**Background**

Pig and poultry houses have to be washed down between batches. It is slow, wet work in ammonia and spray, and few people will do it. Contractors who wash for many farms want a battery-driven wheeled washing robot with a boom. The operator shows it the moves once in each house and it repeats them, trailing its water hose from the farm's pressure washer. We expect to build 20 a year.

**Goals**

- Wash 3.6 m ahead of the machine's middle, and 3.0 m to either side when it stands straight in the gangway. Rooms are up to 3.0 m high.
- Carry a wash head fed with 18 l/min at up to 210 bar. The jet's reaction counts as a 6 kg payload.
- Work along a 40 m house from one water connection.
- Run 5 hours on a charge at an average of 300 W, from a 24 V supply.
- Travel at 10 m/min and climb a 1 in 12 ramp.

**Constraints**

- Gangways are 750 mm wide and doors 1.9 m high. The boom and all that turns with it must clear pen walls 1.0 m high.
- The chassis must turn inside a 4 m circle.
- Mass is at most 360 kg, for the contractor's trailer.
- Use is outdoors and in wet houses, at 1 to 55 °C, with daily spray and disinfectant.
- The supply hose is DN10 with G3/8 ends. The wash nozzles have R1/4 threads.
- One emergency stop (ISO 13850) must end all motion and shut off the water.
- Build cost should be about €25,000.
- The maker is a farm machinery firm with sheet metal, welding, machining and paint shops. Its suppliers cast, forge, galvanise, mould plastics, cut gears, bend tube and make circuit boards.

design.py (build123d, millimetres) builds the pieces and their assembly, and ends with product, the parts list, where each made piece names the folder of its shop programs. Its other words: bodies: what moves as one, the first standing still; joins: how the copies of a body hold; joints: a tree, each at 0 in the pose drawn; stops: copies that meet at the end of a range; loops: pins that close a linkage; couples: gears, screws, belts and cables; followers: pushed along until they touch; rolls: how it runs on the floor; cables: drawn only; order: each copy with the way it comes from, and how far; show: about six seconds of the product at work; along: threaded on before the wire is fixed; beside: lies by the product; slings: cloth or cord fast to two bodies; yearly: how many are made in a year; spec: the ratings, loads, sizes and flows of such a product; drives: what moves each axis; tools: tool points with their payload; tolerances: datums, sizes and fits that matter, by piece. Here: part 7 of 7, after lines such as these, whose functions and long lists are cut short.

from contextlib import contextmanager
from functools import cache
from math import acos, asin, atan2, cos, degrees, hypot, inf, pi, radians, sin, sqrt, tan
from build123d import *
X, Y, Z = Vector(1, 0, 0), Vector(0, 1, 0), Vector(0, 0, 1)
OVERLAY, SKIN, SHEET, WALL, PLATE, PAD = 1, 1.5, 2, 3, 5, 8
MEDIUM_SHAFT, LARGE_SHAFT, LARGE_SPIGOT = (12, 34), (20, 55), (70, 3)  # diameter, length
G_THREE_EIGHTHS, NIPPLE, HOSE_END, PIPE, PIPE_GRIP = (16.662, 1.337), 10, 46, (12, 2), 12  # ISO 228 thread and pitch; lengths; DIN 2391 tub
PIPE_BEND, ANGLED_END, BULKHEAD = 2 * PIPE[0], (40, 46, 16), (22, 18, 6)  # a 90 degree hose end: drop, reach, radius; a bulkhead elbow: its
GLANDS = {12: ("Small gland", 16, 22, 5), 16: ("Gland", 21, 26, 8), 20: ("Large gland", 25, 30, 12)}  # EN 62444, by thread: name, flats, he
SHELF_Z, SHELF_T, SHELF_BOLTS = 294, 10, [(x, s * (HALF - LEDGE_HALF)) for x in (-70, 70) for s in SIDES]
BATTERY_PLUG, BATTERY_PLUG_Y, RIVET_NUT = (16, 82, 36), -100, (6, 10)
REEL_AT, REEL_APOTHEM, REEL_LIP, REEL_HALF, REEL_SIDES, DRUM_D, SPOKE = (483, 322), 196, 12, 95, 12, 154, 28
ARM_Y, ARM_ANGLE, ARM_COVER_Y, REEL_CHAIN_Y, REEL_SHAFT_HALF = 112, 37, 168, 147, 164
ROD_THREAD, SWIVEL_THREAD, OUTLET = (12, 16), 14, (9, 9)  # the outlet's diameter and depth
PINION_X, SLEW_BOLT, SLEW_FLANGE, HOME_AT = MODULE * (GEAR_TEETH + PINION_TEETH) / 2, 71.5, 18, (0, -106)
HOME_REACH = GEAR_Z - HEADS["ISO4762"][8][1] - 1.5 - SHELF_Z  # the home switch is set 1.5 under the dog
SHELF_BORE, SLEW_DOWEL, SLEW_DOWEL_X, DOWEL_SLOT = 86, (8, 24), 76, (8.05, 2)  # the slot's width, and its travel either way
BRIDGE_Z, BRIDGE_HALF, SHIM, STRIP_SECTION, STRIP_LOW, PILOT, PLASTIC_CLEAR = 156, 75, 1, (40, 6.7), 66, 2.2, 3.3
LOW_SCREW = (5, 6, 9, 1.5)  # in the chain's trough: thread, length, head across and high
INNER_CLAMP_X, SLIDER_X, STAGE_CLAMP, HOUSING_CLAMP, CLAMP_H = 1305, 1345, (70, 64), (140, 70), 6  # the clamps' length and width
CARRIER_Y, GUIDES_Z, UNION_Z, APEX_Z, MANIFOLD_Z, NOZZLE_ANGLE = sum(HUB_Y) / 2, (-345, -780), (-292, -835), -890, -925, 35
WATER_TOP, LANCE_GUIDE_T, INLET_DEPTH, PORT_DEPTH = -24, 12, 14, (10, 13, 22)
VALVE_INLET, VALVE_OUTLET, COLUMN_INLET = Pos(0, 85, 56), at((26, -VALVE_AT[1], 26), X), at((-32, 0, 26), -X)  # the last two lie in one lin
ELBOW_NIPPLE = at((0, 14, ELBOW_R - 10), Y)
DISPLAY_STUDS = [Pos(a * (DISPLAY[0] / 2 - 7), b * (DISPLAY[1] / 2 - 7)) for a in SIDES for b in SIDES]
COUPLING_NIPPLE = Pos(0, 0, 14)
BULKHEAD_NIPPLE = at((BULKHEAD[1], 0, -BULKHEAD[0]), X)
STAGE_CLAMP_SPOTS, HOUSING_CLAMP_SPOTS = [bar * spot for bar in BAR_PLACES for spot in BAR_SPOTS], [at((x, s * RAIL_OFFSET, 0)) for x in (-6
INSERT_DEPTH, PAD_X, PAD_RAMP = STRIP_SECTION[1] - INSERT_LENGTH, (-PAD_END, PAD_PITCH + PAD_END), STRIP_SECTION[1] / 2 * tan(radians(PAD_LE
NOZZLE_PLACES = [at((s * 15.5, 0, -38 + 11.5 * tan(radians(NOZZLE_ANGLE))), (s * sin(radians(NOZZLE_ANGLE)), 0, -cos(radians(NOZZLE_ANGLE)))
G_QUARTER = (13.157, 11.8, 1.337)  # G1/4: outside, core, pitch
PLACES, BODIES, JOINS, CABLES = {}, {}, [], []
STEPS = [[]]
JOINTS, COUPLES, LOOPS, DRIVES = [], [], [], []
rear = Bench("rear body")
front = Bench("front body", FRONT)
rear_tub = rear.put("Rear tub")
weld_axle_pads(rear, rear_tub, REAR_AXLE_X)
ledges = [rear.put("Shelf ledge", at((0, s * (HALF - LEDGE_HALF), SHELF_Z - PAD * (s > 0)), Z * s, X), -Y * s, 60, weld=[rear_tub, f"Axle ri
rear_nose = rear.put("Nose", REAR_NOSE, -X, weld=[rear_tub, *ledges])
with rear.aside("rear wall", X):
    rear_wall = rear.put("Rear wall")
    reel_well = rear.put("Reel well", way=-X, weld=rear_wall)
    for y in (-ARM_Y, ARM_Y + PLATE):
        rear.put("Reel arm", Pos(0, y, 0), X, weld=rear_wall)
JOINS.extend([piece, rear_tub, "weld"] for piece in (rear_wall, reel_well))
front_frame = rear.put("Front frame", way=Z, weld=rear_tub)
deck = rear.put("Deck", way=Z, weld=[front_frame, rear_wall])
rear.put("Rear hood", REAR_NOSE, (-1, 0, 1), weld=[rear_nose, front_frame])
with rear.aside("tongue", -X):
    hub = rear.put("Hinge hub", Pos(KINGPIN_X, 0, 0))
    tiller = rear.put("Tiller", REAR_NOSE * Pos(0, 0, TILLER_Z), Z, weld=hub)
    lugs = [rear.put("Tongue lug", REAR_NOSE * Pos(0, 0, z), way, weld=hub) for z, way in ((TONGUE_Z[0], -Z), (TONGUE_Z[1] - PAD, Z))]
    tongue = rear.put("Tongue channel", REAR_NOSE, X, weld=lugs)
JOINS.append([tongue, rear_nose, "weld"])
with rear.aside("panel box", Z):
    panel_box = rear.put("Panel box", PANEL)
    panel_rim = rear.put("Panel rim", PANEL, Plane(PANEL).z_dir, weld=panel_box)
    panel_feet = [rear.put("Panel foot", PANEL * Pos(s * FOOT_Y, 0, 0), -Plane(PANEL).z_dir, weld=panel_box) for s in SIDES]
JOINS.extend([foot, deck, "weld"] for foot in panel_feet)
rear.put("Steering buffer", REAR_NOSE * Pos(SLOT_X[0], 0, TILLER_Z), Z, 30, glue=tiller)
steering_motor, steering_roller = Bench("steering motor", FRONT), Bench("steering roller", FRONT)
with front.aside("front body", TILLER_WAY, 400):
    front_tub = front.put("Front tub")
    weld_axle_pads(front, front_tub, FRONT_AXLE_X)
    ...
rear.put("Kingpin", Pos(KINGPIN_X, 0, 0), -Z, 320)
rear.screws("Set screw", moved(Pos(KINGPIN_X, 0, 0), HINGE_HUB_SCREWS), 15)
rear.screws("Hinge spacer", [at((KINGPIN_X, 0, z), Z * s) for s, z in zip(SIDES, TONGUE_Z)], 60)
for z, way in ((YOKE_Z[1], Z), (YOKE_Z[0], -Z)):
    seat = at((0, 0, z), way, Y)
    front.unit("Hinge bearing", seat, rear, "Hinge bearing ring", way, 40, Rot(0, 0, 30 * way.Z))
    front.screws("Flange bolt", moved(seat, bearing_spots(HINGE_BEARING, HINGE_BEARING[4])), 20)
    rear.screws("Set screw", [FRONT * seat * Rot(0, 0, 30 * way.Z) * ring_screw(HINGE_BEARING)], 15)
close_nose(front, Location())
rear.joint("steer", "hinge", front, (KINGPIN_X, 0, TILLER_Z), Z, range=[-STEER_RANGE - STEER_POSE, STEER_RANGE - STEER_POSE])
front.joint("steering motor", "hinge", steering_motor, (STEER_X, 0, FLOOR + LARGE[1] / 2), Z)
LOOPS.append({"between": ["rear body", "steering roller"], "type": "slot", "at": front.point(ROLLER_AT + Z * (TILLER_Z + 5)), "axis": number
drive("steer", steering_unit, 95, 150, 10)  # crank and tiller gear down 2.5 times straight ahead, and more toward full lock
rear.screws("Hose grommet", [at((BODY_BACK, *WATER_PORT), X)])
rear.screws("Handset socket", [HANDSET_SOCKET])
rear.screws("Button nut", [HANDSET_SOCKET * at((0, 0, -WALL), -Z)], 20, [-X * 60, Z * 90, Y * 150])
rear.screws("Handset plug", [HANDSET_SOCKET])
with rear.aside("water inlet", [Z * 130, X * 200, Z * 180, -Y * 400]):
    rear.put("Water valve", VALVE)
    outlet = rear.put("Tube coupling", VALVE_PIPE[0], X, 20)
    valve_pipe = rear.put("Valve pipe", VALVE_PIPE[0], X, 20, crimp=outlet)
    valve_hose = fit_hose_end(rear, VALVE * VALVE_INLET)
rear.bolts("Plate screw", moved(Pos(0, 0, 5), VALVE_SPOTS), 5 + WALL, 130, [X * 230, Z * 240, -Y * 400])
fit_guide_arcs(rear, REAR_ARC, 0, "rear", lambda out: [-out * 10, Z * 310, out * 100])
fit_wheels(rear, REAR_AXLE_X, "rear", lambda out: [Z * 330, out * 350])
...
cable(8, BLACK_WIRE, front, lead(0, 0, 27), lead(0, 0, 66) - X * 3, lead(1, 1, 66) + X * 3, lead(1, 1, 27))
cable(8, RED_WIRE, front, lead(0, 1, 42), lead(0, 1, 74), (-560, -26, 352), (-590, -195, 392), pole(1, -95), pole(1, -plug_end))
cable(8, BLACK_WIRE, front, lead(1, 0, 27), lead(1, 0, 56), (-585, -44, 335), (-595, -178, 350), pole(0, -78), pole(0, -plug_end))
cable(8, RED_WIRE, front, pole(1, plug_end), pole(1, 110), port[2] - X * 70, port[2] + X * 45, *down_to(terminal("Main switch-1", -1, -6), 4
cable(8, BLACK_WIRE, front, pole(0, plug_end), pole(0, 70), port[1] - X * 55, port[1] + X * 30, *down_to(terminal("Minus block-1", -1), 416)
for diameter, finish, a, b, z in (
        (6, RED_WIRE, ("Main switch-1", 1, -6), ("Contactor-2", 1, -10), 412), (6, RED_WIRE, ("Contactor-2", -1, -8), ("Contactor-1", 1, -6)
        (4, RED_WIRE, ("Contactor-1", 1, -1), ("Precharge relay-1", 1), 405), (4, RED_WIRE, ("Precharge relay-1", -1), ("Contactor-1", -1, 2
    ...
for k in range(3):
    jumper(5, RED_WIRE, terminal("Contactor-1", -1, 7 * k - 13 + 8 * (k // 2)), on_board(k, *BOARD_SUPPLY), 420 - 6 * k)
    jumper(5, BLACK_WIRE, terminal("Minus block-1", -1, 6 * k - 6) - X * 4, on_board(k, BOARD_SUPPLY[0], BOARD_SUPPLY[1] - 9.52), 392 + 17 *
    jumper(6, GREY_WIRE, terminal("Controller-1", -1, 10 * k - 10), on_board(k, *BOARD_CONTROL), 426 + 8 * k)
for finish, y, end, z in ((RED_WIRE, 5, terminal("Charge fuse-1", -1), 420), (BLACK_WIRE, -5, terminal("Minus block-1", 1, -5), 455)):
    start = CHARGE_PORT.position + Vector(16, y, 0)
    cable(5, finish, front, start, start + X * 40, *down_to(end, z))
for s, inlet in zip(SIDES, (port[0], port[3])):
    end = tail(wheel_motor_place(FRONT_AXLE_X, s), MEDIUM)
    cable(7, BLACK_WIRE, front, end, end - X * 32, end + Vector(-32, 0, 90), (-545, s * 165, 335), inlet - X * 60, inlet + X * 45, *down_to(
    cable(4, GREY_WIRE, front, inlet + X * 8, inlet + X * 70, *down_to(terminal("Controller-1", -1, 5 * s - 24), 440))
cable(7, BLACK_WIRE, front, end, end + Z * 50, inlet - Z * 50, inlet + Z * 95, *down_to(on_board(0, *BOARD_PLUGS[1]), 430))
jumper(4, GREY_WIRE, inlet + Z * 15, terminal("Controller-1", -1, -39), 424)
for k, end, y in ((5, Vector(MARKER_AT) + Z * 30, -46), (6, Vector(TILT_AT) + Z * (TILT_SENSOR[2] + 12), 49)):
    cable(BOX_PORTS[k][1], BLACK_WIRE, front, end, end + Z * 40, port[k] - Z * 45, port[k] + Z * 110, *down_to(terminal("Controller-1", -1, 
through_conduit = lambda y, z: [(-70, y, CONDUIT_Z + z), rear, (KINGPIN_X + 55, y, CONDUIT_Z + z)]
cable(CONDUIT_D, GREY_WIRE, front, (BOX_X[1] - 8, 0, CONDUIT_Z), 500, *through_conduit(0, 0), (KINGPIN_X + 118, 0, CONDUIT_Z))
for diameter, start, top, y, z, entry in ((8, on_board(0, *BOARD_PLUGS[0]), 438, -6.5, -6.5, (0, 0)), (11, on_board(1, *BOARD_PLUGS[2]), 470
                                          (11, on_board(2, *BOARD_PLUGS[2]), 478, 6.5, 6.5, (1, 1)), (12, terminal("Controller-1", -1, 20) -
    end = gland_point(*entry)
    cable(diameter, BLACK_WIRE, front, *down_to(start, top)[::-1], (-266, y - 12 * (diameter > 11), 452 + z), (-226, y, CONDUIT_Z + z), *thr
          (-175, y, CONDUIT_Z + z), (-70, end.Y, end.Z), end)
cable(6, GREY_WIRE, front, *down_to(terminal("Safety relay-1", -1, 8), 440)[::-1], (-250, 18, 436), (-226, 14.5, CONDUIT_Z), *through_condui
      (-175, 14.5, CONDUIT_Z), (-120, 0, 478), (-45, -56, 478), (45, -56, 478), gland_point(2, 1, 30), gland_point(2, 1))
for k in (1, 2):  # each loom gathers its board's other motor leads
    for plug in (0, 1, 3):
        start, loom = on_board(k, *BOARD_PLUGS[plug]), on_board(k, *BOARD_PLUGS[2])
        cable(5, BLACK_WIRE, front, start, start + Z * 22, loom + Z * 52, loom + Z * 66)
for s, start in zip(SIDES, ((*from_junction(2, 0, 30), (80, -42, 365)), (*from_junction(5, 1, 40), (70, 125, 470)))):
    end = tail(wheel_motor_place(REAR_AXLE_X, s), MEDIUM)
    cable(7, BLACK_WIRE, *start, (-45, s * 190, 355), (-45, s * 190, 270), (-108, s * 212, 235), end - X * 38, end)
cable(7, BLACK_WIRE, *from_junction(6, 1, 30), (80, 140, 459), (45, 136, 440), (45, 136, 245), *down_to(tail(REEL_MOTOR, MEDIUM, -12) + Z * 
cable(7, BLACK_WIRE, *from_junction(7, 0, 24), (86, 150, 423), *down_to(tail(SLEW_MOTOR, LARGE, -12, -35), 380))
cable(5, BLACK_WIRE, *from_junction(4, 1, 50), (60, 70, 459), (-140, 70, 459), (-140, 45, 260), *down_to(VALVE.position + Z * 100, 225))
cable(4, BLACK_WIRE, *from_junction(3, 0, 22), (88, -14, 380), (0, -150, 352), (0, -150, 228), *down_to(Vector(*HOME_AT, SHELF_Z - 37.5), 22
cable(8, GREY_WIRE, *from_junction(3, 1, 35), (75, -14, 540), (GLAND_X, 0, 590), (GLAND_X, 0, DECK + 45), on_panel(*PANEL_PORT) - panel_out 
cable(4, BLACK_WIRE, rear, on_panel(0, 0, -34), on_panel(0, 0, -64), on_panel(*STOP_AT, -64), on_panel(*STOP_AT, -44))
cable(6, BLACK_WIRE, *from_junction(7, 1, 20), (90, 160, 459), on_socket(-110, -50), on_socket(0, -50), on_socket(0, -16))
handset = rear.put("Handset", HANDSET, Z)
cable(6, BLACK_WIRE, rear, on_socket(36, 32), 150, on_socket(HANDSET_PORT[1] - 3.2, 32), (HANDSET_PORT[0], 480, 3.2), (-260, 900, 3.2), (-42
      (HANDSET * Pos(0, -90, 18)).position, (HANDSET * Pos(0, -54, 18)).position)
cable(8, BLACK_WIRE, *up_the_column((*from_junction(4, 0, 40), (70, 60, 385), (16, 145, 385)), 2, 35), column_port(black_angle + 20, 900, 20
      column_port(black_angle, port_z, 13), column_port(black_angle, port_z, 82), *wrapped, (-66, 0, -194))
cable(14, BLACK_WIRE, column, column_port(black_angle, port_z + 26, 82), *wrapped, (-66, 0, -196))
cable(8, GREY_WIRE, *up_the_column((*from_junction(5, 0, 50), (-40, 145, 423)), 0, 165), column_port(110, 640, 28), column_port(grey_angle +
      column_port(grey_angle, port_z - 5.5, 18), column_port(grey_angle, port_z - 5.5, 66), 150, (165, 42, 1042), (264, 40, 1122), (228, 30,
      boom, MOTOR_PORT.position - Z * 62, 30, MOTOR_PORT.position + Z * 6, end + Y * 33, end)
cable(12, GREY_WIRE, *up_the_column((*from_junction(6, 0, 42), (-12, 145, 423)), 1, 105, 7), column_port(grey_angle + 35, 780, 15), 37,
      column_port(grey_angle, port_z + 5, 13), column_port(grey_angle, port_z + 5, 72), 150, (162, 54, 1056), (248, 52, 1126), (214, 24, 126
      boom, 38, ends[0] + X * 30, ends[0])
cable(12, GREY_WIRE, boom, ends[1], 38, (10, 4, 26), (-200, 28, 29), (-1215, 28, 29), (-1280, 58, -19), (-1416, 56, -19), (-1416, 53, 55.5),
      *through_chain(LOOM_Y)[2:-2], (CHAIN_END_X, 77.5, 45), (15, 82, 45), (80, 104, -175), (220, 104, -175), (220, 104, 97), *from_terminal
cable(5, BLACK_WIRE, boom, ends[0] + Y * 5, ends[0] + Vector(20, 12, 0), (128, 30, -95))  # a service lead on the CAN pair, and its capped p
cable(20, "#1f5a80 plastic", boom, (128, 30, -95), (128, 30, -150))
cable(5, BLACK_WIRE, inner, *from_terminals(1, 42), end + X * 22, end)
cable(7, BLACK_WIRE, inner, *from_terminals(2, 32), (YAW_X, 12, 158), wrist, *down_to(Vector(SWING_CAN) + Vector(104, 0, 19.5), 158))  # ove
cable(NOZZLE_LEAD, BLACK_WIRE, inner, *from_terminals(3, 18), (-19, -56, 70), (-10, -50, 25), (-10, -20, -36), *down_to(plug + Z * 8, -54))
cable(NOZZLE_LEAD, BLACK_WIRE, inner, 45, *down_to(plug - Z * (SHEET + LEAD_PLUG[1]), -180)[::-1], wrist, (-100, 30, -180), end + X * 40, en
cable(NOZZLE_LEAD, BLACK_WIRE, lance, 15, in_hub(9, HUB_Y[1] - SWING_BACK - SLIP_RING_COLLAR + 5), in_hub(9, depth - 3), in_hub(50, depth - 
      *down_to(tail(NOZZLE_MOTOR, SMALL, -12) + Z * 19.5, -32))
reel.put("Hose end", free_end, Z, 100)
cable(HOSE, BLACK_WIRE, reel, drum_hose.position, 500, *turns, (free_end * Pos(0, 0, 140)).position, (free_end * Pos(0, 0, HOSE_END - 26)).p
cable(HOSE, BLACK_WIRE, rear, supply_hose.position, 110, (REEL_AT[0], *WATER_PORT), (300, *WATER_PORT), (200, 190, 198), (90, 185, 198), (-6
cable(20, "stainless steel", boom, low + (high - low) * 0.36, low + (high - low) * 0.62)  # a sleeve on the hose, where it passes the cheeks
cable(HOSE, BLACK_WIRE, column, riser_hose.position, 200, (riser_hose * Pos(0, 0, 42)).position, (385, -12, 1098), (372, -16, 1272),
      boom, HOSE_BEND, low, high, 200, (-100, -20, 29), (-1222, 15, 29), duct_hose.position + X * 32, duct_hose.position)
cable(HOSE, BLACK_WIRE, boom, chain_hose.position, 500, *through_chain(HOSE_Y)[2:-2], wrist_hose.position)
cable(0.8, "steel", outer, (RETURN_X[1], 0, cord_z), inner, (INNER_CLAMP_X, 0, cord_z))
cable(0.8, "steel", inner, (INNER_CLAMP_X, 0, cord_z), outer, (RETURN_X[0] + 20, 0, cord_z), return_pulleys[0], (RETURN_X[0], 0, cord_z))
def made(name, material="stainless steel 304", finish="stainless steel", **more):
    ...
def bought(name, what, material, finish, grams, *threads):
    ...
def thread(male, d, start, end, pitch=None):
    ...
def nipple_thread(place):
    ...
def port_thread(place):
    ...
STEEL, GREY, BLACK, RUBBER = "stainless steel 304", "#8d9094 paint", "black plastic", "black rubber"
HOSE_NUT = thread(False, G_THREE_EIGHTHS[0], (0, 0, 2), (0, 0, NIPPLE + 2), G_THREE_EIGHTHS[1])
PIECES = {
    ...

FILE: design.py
    **bought("Guide chain", "roller chain 06B-1, stainless, 77 links with a cranked link", STEEL, "dark steel", 300),
    **bought("Return pulley", "toothed idler AT5, 16 teeth, for 50 mm belt, with sealed needle bearings, bore 8", "aluminium 6061-T6", "aluminium", 62),
    **bought("Return belt", "toothed belt AT5, 50 wide, steel cords, 3500 N", "TPU", RUBBER, 460),
    **bought("Housing clamp", "toothed clamp plate for AT5 x 50, 140 long, tapped", STEEL, "stainless steel", 345,
             *(thread(False, 4, spot.position, spot.position + Z * CLAMP_H) for spot in HOUSING_CLAMP_SPOTS)),
    **bought("Stage clamp", "toothed clamp plate for AT5 x 50, 70 long, countersunk", STEEL, "stainless steel", 150),
    "Cable chain": {"bought": "cable chain 39 x 23, pitch 30", "material": "PA6", "finish": "#55565a plastic", "grams": 900, "flexible": True},  # 2.2 m at 0.4 kg a metre
    **bought("Hose elbow", "high-pressure weld-in elbow with long stem, G3/8", STEEL, "stainless steel", 130, nipple_thread(ELBOW_NIPPLE)),
    **bought("Water valve", "solenoid valve 24 V 12 W, 250 bar, normally closed, with inlet filter, G3/8, IP65", STEEL, "brass", 1200, nipple_thread(VALVE_INLET), port_thread(VALVE_OUTLET)),
    **bought("Tube coupling", "cutting-ring fitting, 12 mm tube to G3/8", STEEL, "stainless steel", 55, nipple_thread(COUPLING_NIPPLE)),
    **bought("Hose end", "crimped hose end DN10 with G3/8 swivel nut", STEEL, "stainless steel", 60, HOSE_NUT),
    **bought("Angled hose end", "crimped 90 degree hose end DN10 with G3/8 swivel nut", STEEL, "stainless steel", 75, HOSE_NUT),
    **bought("Bulkhead elbow", "high-pressure bulkhead elbow G3/8 male to G3/8 male", STEEL, "stainless steel", 130, nipple_thread(BULKHEAD_NIPPLE),
             thread(True, G_THREE_EIGHTHS[0], (0, 0, -BULKHEAD[2] - WALL), (0, 0, NIPPLE + 2), G_THREE_EIGHTHS[1])),
    **bought("Bulkhead nut", "lock nut G3/8", STEEL, "stainless steel", 10, thread(False, G_THREE_EIGHTHS[0], (0, 0, 0), (0, 0, BULKHEAD[2]), G_THREE_EIGHTHS[1])),
    **bought("Low screw", "ultra-low head socket screw M5 x 6, A2", STEEL, "stainless steel", 1.4, thread(True, 5, (0, 0, 0), (0, 0, -LOW_SCREW[1]))),
    **bought("Tube union", "cutting-ring union for 14 mm tube", STEEL, "stainless steel", 95),
    **bought("Nozzle", "rotary jet nozzle R1/4, 250 bar, 9 l/min", "PA6-GF30", BLACK, 110, thread(True, G_QUARTER[0], (0, 0, 0), (0, 0, -8), G_QUARTER[2])),
    **bought("Battery", "lithium iron phosphate battery 12.8 V 100 Ah, 133 x 260 x 210, with round posts and a management circuit for two in series", "PP", "dark grey plastic", 10000),
    **bought("Controller", "PLC 24 V 8 W with CAN, PWM outputs and protected 2 A outputs", "PC-ABS V0", "#5d6770 plastic", 450),
    **bought("Safety relay", "two-channel safety relay 24 V 2 W", "PC-ABS V0", "yellow plastic", 180),
    **bought("Contactor", "DC contactor 24 V 60 A with mirror contact and coil diode", "PC-ABS V0", "light grey plastic", 320),
    **bought("Precharge relay", "relay module 24 V 6 A with 10 ohm 25 W precharge resistor", "PC-ABS V0", "light grey plastic", 90),
    **bought("Delay relay", "on-delay timer relay 24 V 6 A, 6.2 wide, set to 1 s", "PC-ABS V0", "light grey plastic", 35),
    **bought("Tilt sensor", "two-axis inclinometer 24 V, CAN, 0.1 degree, IP69K", "aluminium A380", "black paint", 110),
    **bought("Main switch", "battery isolator switch 63 A", "PC-ABS V0", "red plastic", 170),
    **bought("Fuse holder", "battery post clamp with 60 A terminal fuse and insulating boot", "brass C360", "red plastic", 110),
    **bought("Charge fuse", "fuse terminal with 25 A fuse", "PA6-GF30 V0", "dark grey plastic", 25),
    **bought("Battery plug", "keyed two-pole battery connector 600 V 80 A, both halves", "PC", "red plastic", 90),
    **bought("Logic fuse", "fuse terminal with 7.5 A fuse", "PA6-GF30 V0", "dark grey plastic", 20),
    **bought("Minus block", "distribution block 80 A, 11 ways", "PA6-GF30 V0", "#2a4f9a plastic", 60),
    **bought("Battery terminal", "battery post clamp with insulating boot", "brass C360", BLACK, 55),
    **bought("Charge socket", "charging socket 24 V 30 A with cap, IP67, for a 22 mm hole", "PA6-GF30", BLACK, 30, thread(True, 22, (0, 0, 0), (0, 0, -16), 1)),
    **bought("Marker sensor", "magnetic sensor M12, 24 V, range 70 mm", STEEL, "stainless steel", 25, thread(True, 12, (0, 0, 0), (0, 0, -17), 1)),
    **bought("Port grommet", "rubber grommet 22 x 28 x 6", "rubber EPDM", RUBBER, 4),
    **bought("DIN rail", "top-hat rail EN 60715 35 x 7.5, 326 long", "galvanised steel DX51D", "zinc steel", 100),
    **bought("Junction box", "junction box IP66 240 x 130 x 100 with 80 two-tier terminals and 16 glands", "PC", "light grey plastic", 1250),
    **bought("Handset socket", "8-pole socket IP67, for a 22 mm hole", "PA6-GF30", BLACK, 25, thread(True, 22, (0, 0, 0), (0, 0, -16), 1), thread(True, 20, (0, 0, 3), (0, 0, 13), 1)),
    **bought("Handset plug", "8-pole angled plug IP67", "PA6-GF30", BLACK, 30, thread(False, 20, (0, 0, 4), (0, 0, 13), 1)),
    **bought("Cable plug", "keyed in-line plug and socket IP67 for power and signal cores, 20 A", "PA6-GF30", BLACK, 60),
    **bought("Terminal box", "terminal box IP67 64 x 58 x 34 with terminals and four glands", "PA6-GF30", "#34363a plastic", 110),
    **bought("Display", "4 inch touch panel 24 V 3 W with four keys, IP65", "PC-ABS V0", "#4f7f8f plastic", 340, *(thread(True, 4, spot.position, spot.position - Z * 8) for spot in DISPLAY_STUDS)),
    **bought("Stop button", "emergency stop button 22 mm, two normally closed contacts", "PA6-GF30", "#c0281e plastic", 70, thread(True, 22, (0, 0, 0), (0, 0, -12), 1)),
    **bought("Handset", "teaching handset with two joysticks, plugs in on a 6 m lead", "ASA", "light grey plastic", 600),
    **bought("Proximity switch", "flush inductive switch M12, 24 V, range 4 mm", STEEL, "stainless steel", 25, thread(True, 12, (0, 0, 0), (0, 0, -HOME_REACH), 1)),
    **bought("Switch nut", "thin nut M12 x 1", STEEL, "stainless steel", 4, thread(False, 12, (0, 0, 0), (0, 0, 4), 1)),
    **bought("Button nut", "ring nut M22 x 1", "PA6-GF30", BLACK, 1.5, thread(False, 22, (0, 0, 0), (0, 0, 5), 1)),
    **{k: v for size, grip, grams in ((12, "3 to 6.5", 5), (16, "5 to 10", 10), (20, "8 to 13", 14)) for k, v in (
        bought(GLANDS[size][0], f"cable gland M{size} x 1.5, IP68, for cables of {grip} mm", "PA6", "white plastic", grams, thread(True, size, (0, 0, 0), (0, 0, -8), 1.5))
        | bought(GLANDS[size][0] + " nut", f"lock nut M{size} x 1.5", "PA6", "white plastic", size / 10, thread(False, size, (0, 0, 0), (0, 0, 5), 1.5))).items()},
    **bought("Breather", "breather and drain plug M12 x 1.5, IP66", "PA6", "white plastic", 3, thread(True, 12, (0, 0, 0), (0, 0, -8), 1.5)),
    **bought("Foot bush", "bell-mouthed cable bush for a 42 mm bore", "PA6", BLACK, 8),
    **{k: v for d, grams in ((5, 1.3), (8, 2.2)) for k, v in bought(f"Insert M{d}", f"knurled countersunk press-in insert M{d} for plastics, A2", STEEL, "stainless steel", grams,
                                                                   thread(False, d, (0, 0, -INSERT_DEPTH), (0, 0, -STRIP_SECTION[1]))).items()},
    **bought("Rivet nut", "small-head rivet nut M4, A2", STEEL, "stainless steel", 1.2, thread(False, 4, (0, 0, -4), (0, 0, -RIVET_NUT[1]))),
    **bought("Floor grommet", "rubber grommet 20 x 25 x 2", "rubber EPDM", RUBBER, 2.5),
    **bought("Conduit grommet", "sealing grommet for 42 mm conduit, 47 x 1.5", "rubber EPDM", RUBBER, 4),
    **bought("Hose grommet", "slit rubber grommet 16 x 27 x 3", "rubber EPDM", RUBBER, 2.5),
    **bought("Tube plug", "ribbed end plug for 25 x 2 tube", "HDPE", BLACK, 3),
    **bought("Battery pad", "self-adhesive rubber pad 40 x 160 x 3", "rubber EPDM", RUBBER, 22),
    **made("Collar", "HDPE", "#0f9a62 plastic"),
    **made("Stub axle", "stainless steel 420"),  # from quenched and tempered bar
    **made("Pulley pin", "bearing steel 100Cr6", "zinc steel"),
    **made("Slew gear", "steel C45", "zinc steel"),
    **made("Slew pinion", "alloy steel 42CrMo4", "zinc steel"),
    **made("Wrist arm", "aluminium 6061-T6", "dark grey anodised aluminium"),
    **made("Drive board", "FR4", "green"),
    **made("Hose guide", "acetal (POM)", "white plastic"), **made("Pawl cover", "acetal (POM)", "white plastic"),
    **made("Stage bumper", "HDPE", BLACK), **made("Lance guide", "acetal (POM)", BLACK),
    **{k: v for name in ("Slide rail", "Upper rail", "Mouth rail", "Wear strip", "Wear pad", "Stage strip", "Mouth liner", "Tail slider") for k, v in made(name, "HDPE", "white plastic").items()},
    **made("Rail shim", "acetal (POM)", "white plastic"), **made("Strip shim", "acetal (POM)", "white plastic"), **made("Pad shim", "acetal (POM)", "white plastic"),
    **{k: v for name in ("Rim seal", "Slope seal", "Peak seal", "Panel seal") for k, v in made(name, "rubber EPDM", RUBBER).items()},
}
PIECES = {name: PIECES.get(name) or made(name)[name] for name in PLACES}  # all the rest is stainless steel

product = {
    "name": "Articulated barn washing robot with telescopic boom",
    "yearly": 20,
    "pieces": PIECES,
    "bodies": BODIES,
    # The covers' M4 screws are tapped straight into 2 and 3 mm sheet, whose threads outlast their button heads.
    "joins": JOINS,

    # Each range is whole for its own axis, and the controller limits them together
    #   Lance: with the wrist yawed to the left, the ends of the swing would bring it onto the boom, so 20 degrees come off each; past 68 degrees of yaw it swings back 10 degrees at most.
    #   Pen walls: while the counterweight is over the pens the lift stops at 20 degrees, and the slew doesn't bring the weight there any lower.
    #   Tipping: from the absolute encoders and the tilt sensor the controller works out the centre of gravity, with the jet's reaction and a full reel, and stops any move
    #   that would leave less than 5 degrees to tipping; only moves that bring the load in stay free. On a level floor that allows the whole reach of 4 m within 30 degrees of ahead,
    #   3.5 m up to 135 degrees of slew with the bodies within 10 degrees of straight, and 2.2 m at worst, rearward at full lock. A lean comes off the reserve, and one of 4 degrees shuts the water.
    "joints": JOINTS,
    "loops": LOOPS,
    "couples": COUPLES,
    "followers": FOLLOWERS,
    "stops": STOPS,
    "drives": DRIVES,
    "slings": [[cable_chain, "boom", "inner stage"]],
    "tools": [{"on": manifold, "at": nozzle.point((0, 0, MANIFOLD_Z - 36)), "payload_kg": 6}],  # the jet's reaction at 18 l/min and 200 bar
    "rolls": {"along": [-1, 0, 0], "wheels": [[f"{end} {hand} wheel", f"Tyre-{1 + 2 * i + k}"] for i, end in enumerate(("front", "rear")) for k, hand in enumerate(("left", "right"))]},
    "beside": [handset],
    "tolerances": {"Slew shelf": {"general": "ISO 2768-mK", "datums": [[0, SHELF_BORE, SHELF_Z], [PINION_X + LARGE_SPIGOT[0] / 2, 0, SHELF_Z + SHELF_T / 2]],
                                  "features": [{"at": [x, 0, SHELF_Z + SHELF_T / 2], "size": "H7", "position": 0.05} for x in (SLEW_DOWEL_X, PINION_X)]}},
    # Supply: two 12.8 V 100 Ah lithium iron phosphate batteries in series give the 24 V, through the 60 A fuse on the plus post, the battery plug and the main switch;
    #   all returns meet at the minus block. The charge socket lies ahead of the switch, behind a 25 A fuse of its own.
    #   Logic rail, 24 V 4 A, through the 7.5 A fuse, ahead of the contactors: controller, safety relay, display, handset, encoders, sensors, switches, coils, brakes and valve.
    #   Motor rail, 24 V 60 A, behind two contactors in series: three drive boards of four H-bridges each, 20 A a board, held there by the controller
    #   from their current outputs. On a start or reset the safety relay closes the first contactor and the precharge relay, whose 10 ohms fill the boards' 12 mF (0.12 s);
    #   the delay relay closes the second contactor 1 s later, across less than 1 V, and only then does the controller enable the bridges.
    # Each board's four outputs have 30 A plugs, and fuses of 20, 10, 5 and 5 A for cores of 2.5, 1.5, 0.5 and 0.5 mm2. The controller also trips each bridge
    #   at its own motor's peak current, and after 5 s over its rated one; the largest is the telescope's, 13 A rated and 16.3 A peak. In the order of the outputs:
    # Board 1: slew (150 W) through the conduit and the junction box; steering (150 W) and the two front wheels (60 W) by their own leads.
    # Board 2: lift (190 W) by the black cable up the column; reel (120 W) and the two rear wheels (60 W) by the junction box.
    # Board 3: telescope (250 W) by the thin grey cable; lance swing, wrist yaw and nozzle turn (100, 60 and 30 W) by the thick grey cable,
    #   its plug under the boom, the cable chain and the terminal box; the nozzle motor's cores go on by a plug and the slip ring.
    # Each motor's cable also carries its encoder, and its brake if it has one (wheels, telescope, yaw, swing). Those of the front body go straight to the controller;
    #   the others, the home switch, the display and the handset reach it by the signal loom in the conduit. The absolute encoders share its CAN pair,
    #   and so does the tilt sensor, which has a lead of its own like the marker sensor.
    # Both contacts of the stop button reach the safety relay by its own cable in the conduit. The relay drops both contactors and watches their mirror contacts;
    #   it also cuts the water valve (12 W) and the controller's brake outputs, so that the brakes close.
    "cables": CABLES,
    "order": STEPS[0],
    "show": [{"move": {"roll": 300, "steer": 8, "reel": 150, "telescope": -450}, "seconds": 1.5},
             {"move": {"slew": 80, "lift actuator": 90, "telescope": 90, "lance swing": 70, "wrist yaw": -25, "nozzle turn": 180}, "seconds": 2},
             {"move": {"slew": 40, "lift actuator": -20, "lance swing": 150, "wrist yaw": 30, "nozzle turn": 360}, "seconds": 1.5},
             {"move": {"roll": 0, "steer": 0, "reel": 0, "slew": 0, "lift actuator": 0, "telescope": 0, "lance swing": 0, "wrist yaw": 0}, "seconds": 2}],
    "spec": {"grams": 280000, "volts": 24, "watts": 300, "run_hours": 5, "use": "outdoor, wet", "celsius": [1, 55],
             "loads": [{"in": piece, "bar": 210} for piece in (drive_tube, water_tube, stem, manifold, reel_shaft)],
             "flows": [{"of": "water", "bar": 210, "in": nozzle.point((0, 0, WATER_TOP - 4)), "out": nozzle.point((Pos(0, 0, MANIFOLD_Z) * NOZZLE_PLACES[0] * Pos(0, 0, 54)).position)},
                       {"of": "water", "bar": 210, "in": reel.point((REEL_ELBOW * ELBOW_NIPPLE).position), "out": reel.point((REEL_AT[0], REEL_SHAFT_HALF - SWIVEL_THREAD, REEL_AT[1]))}]},
}
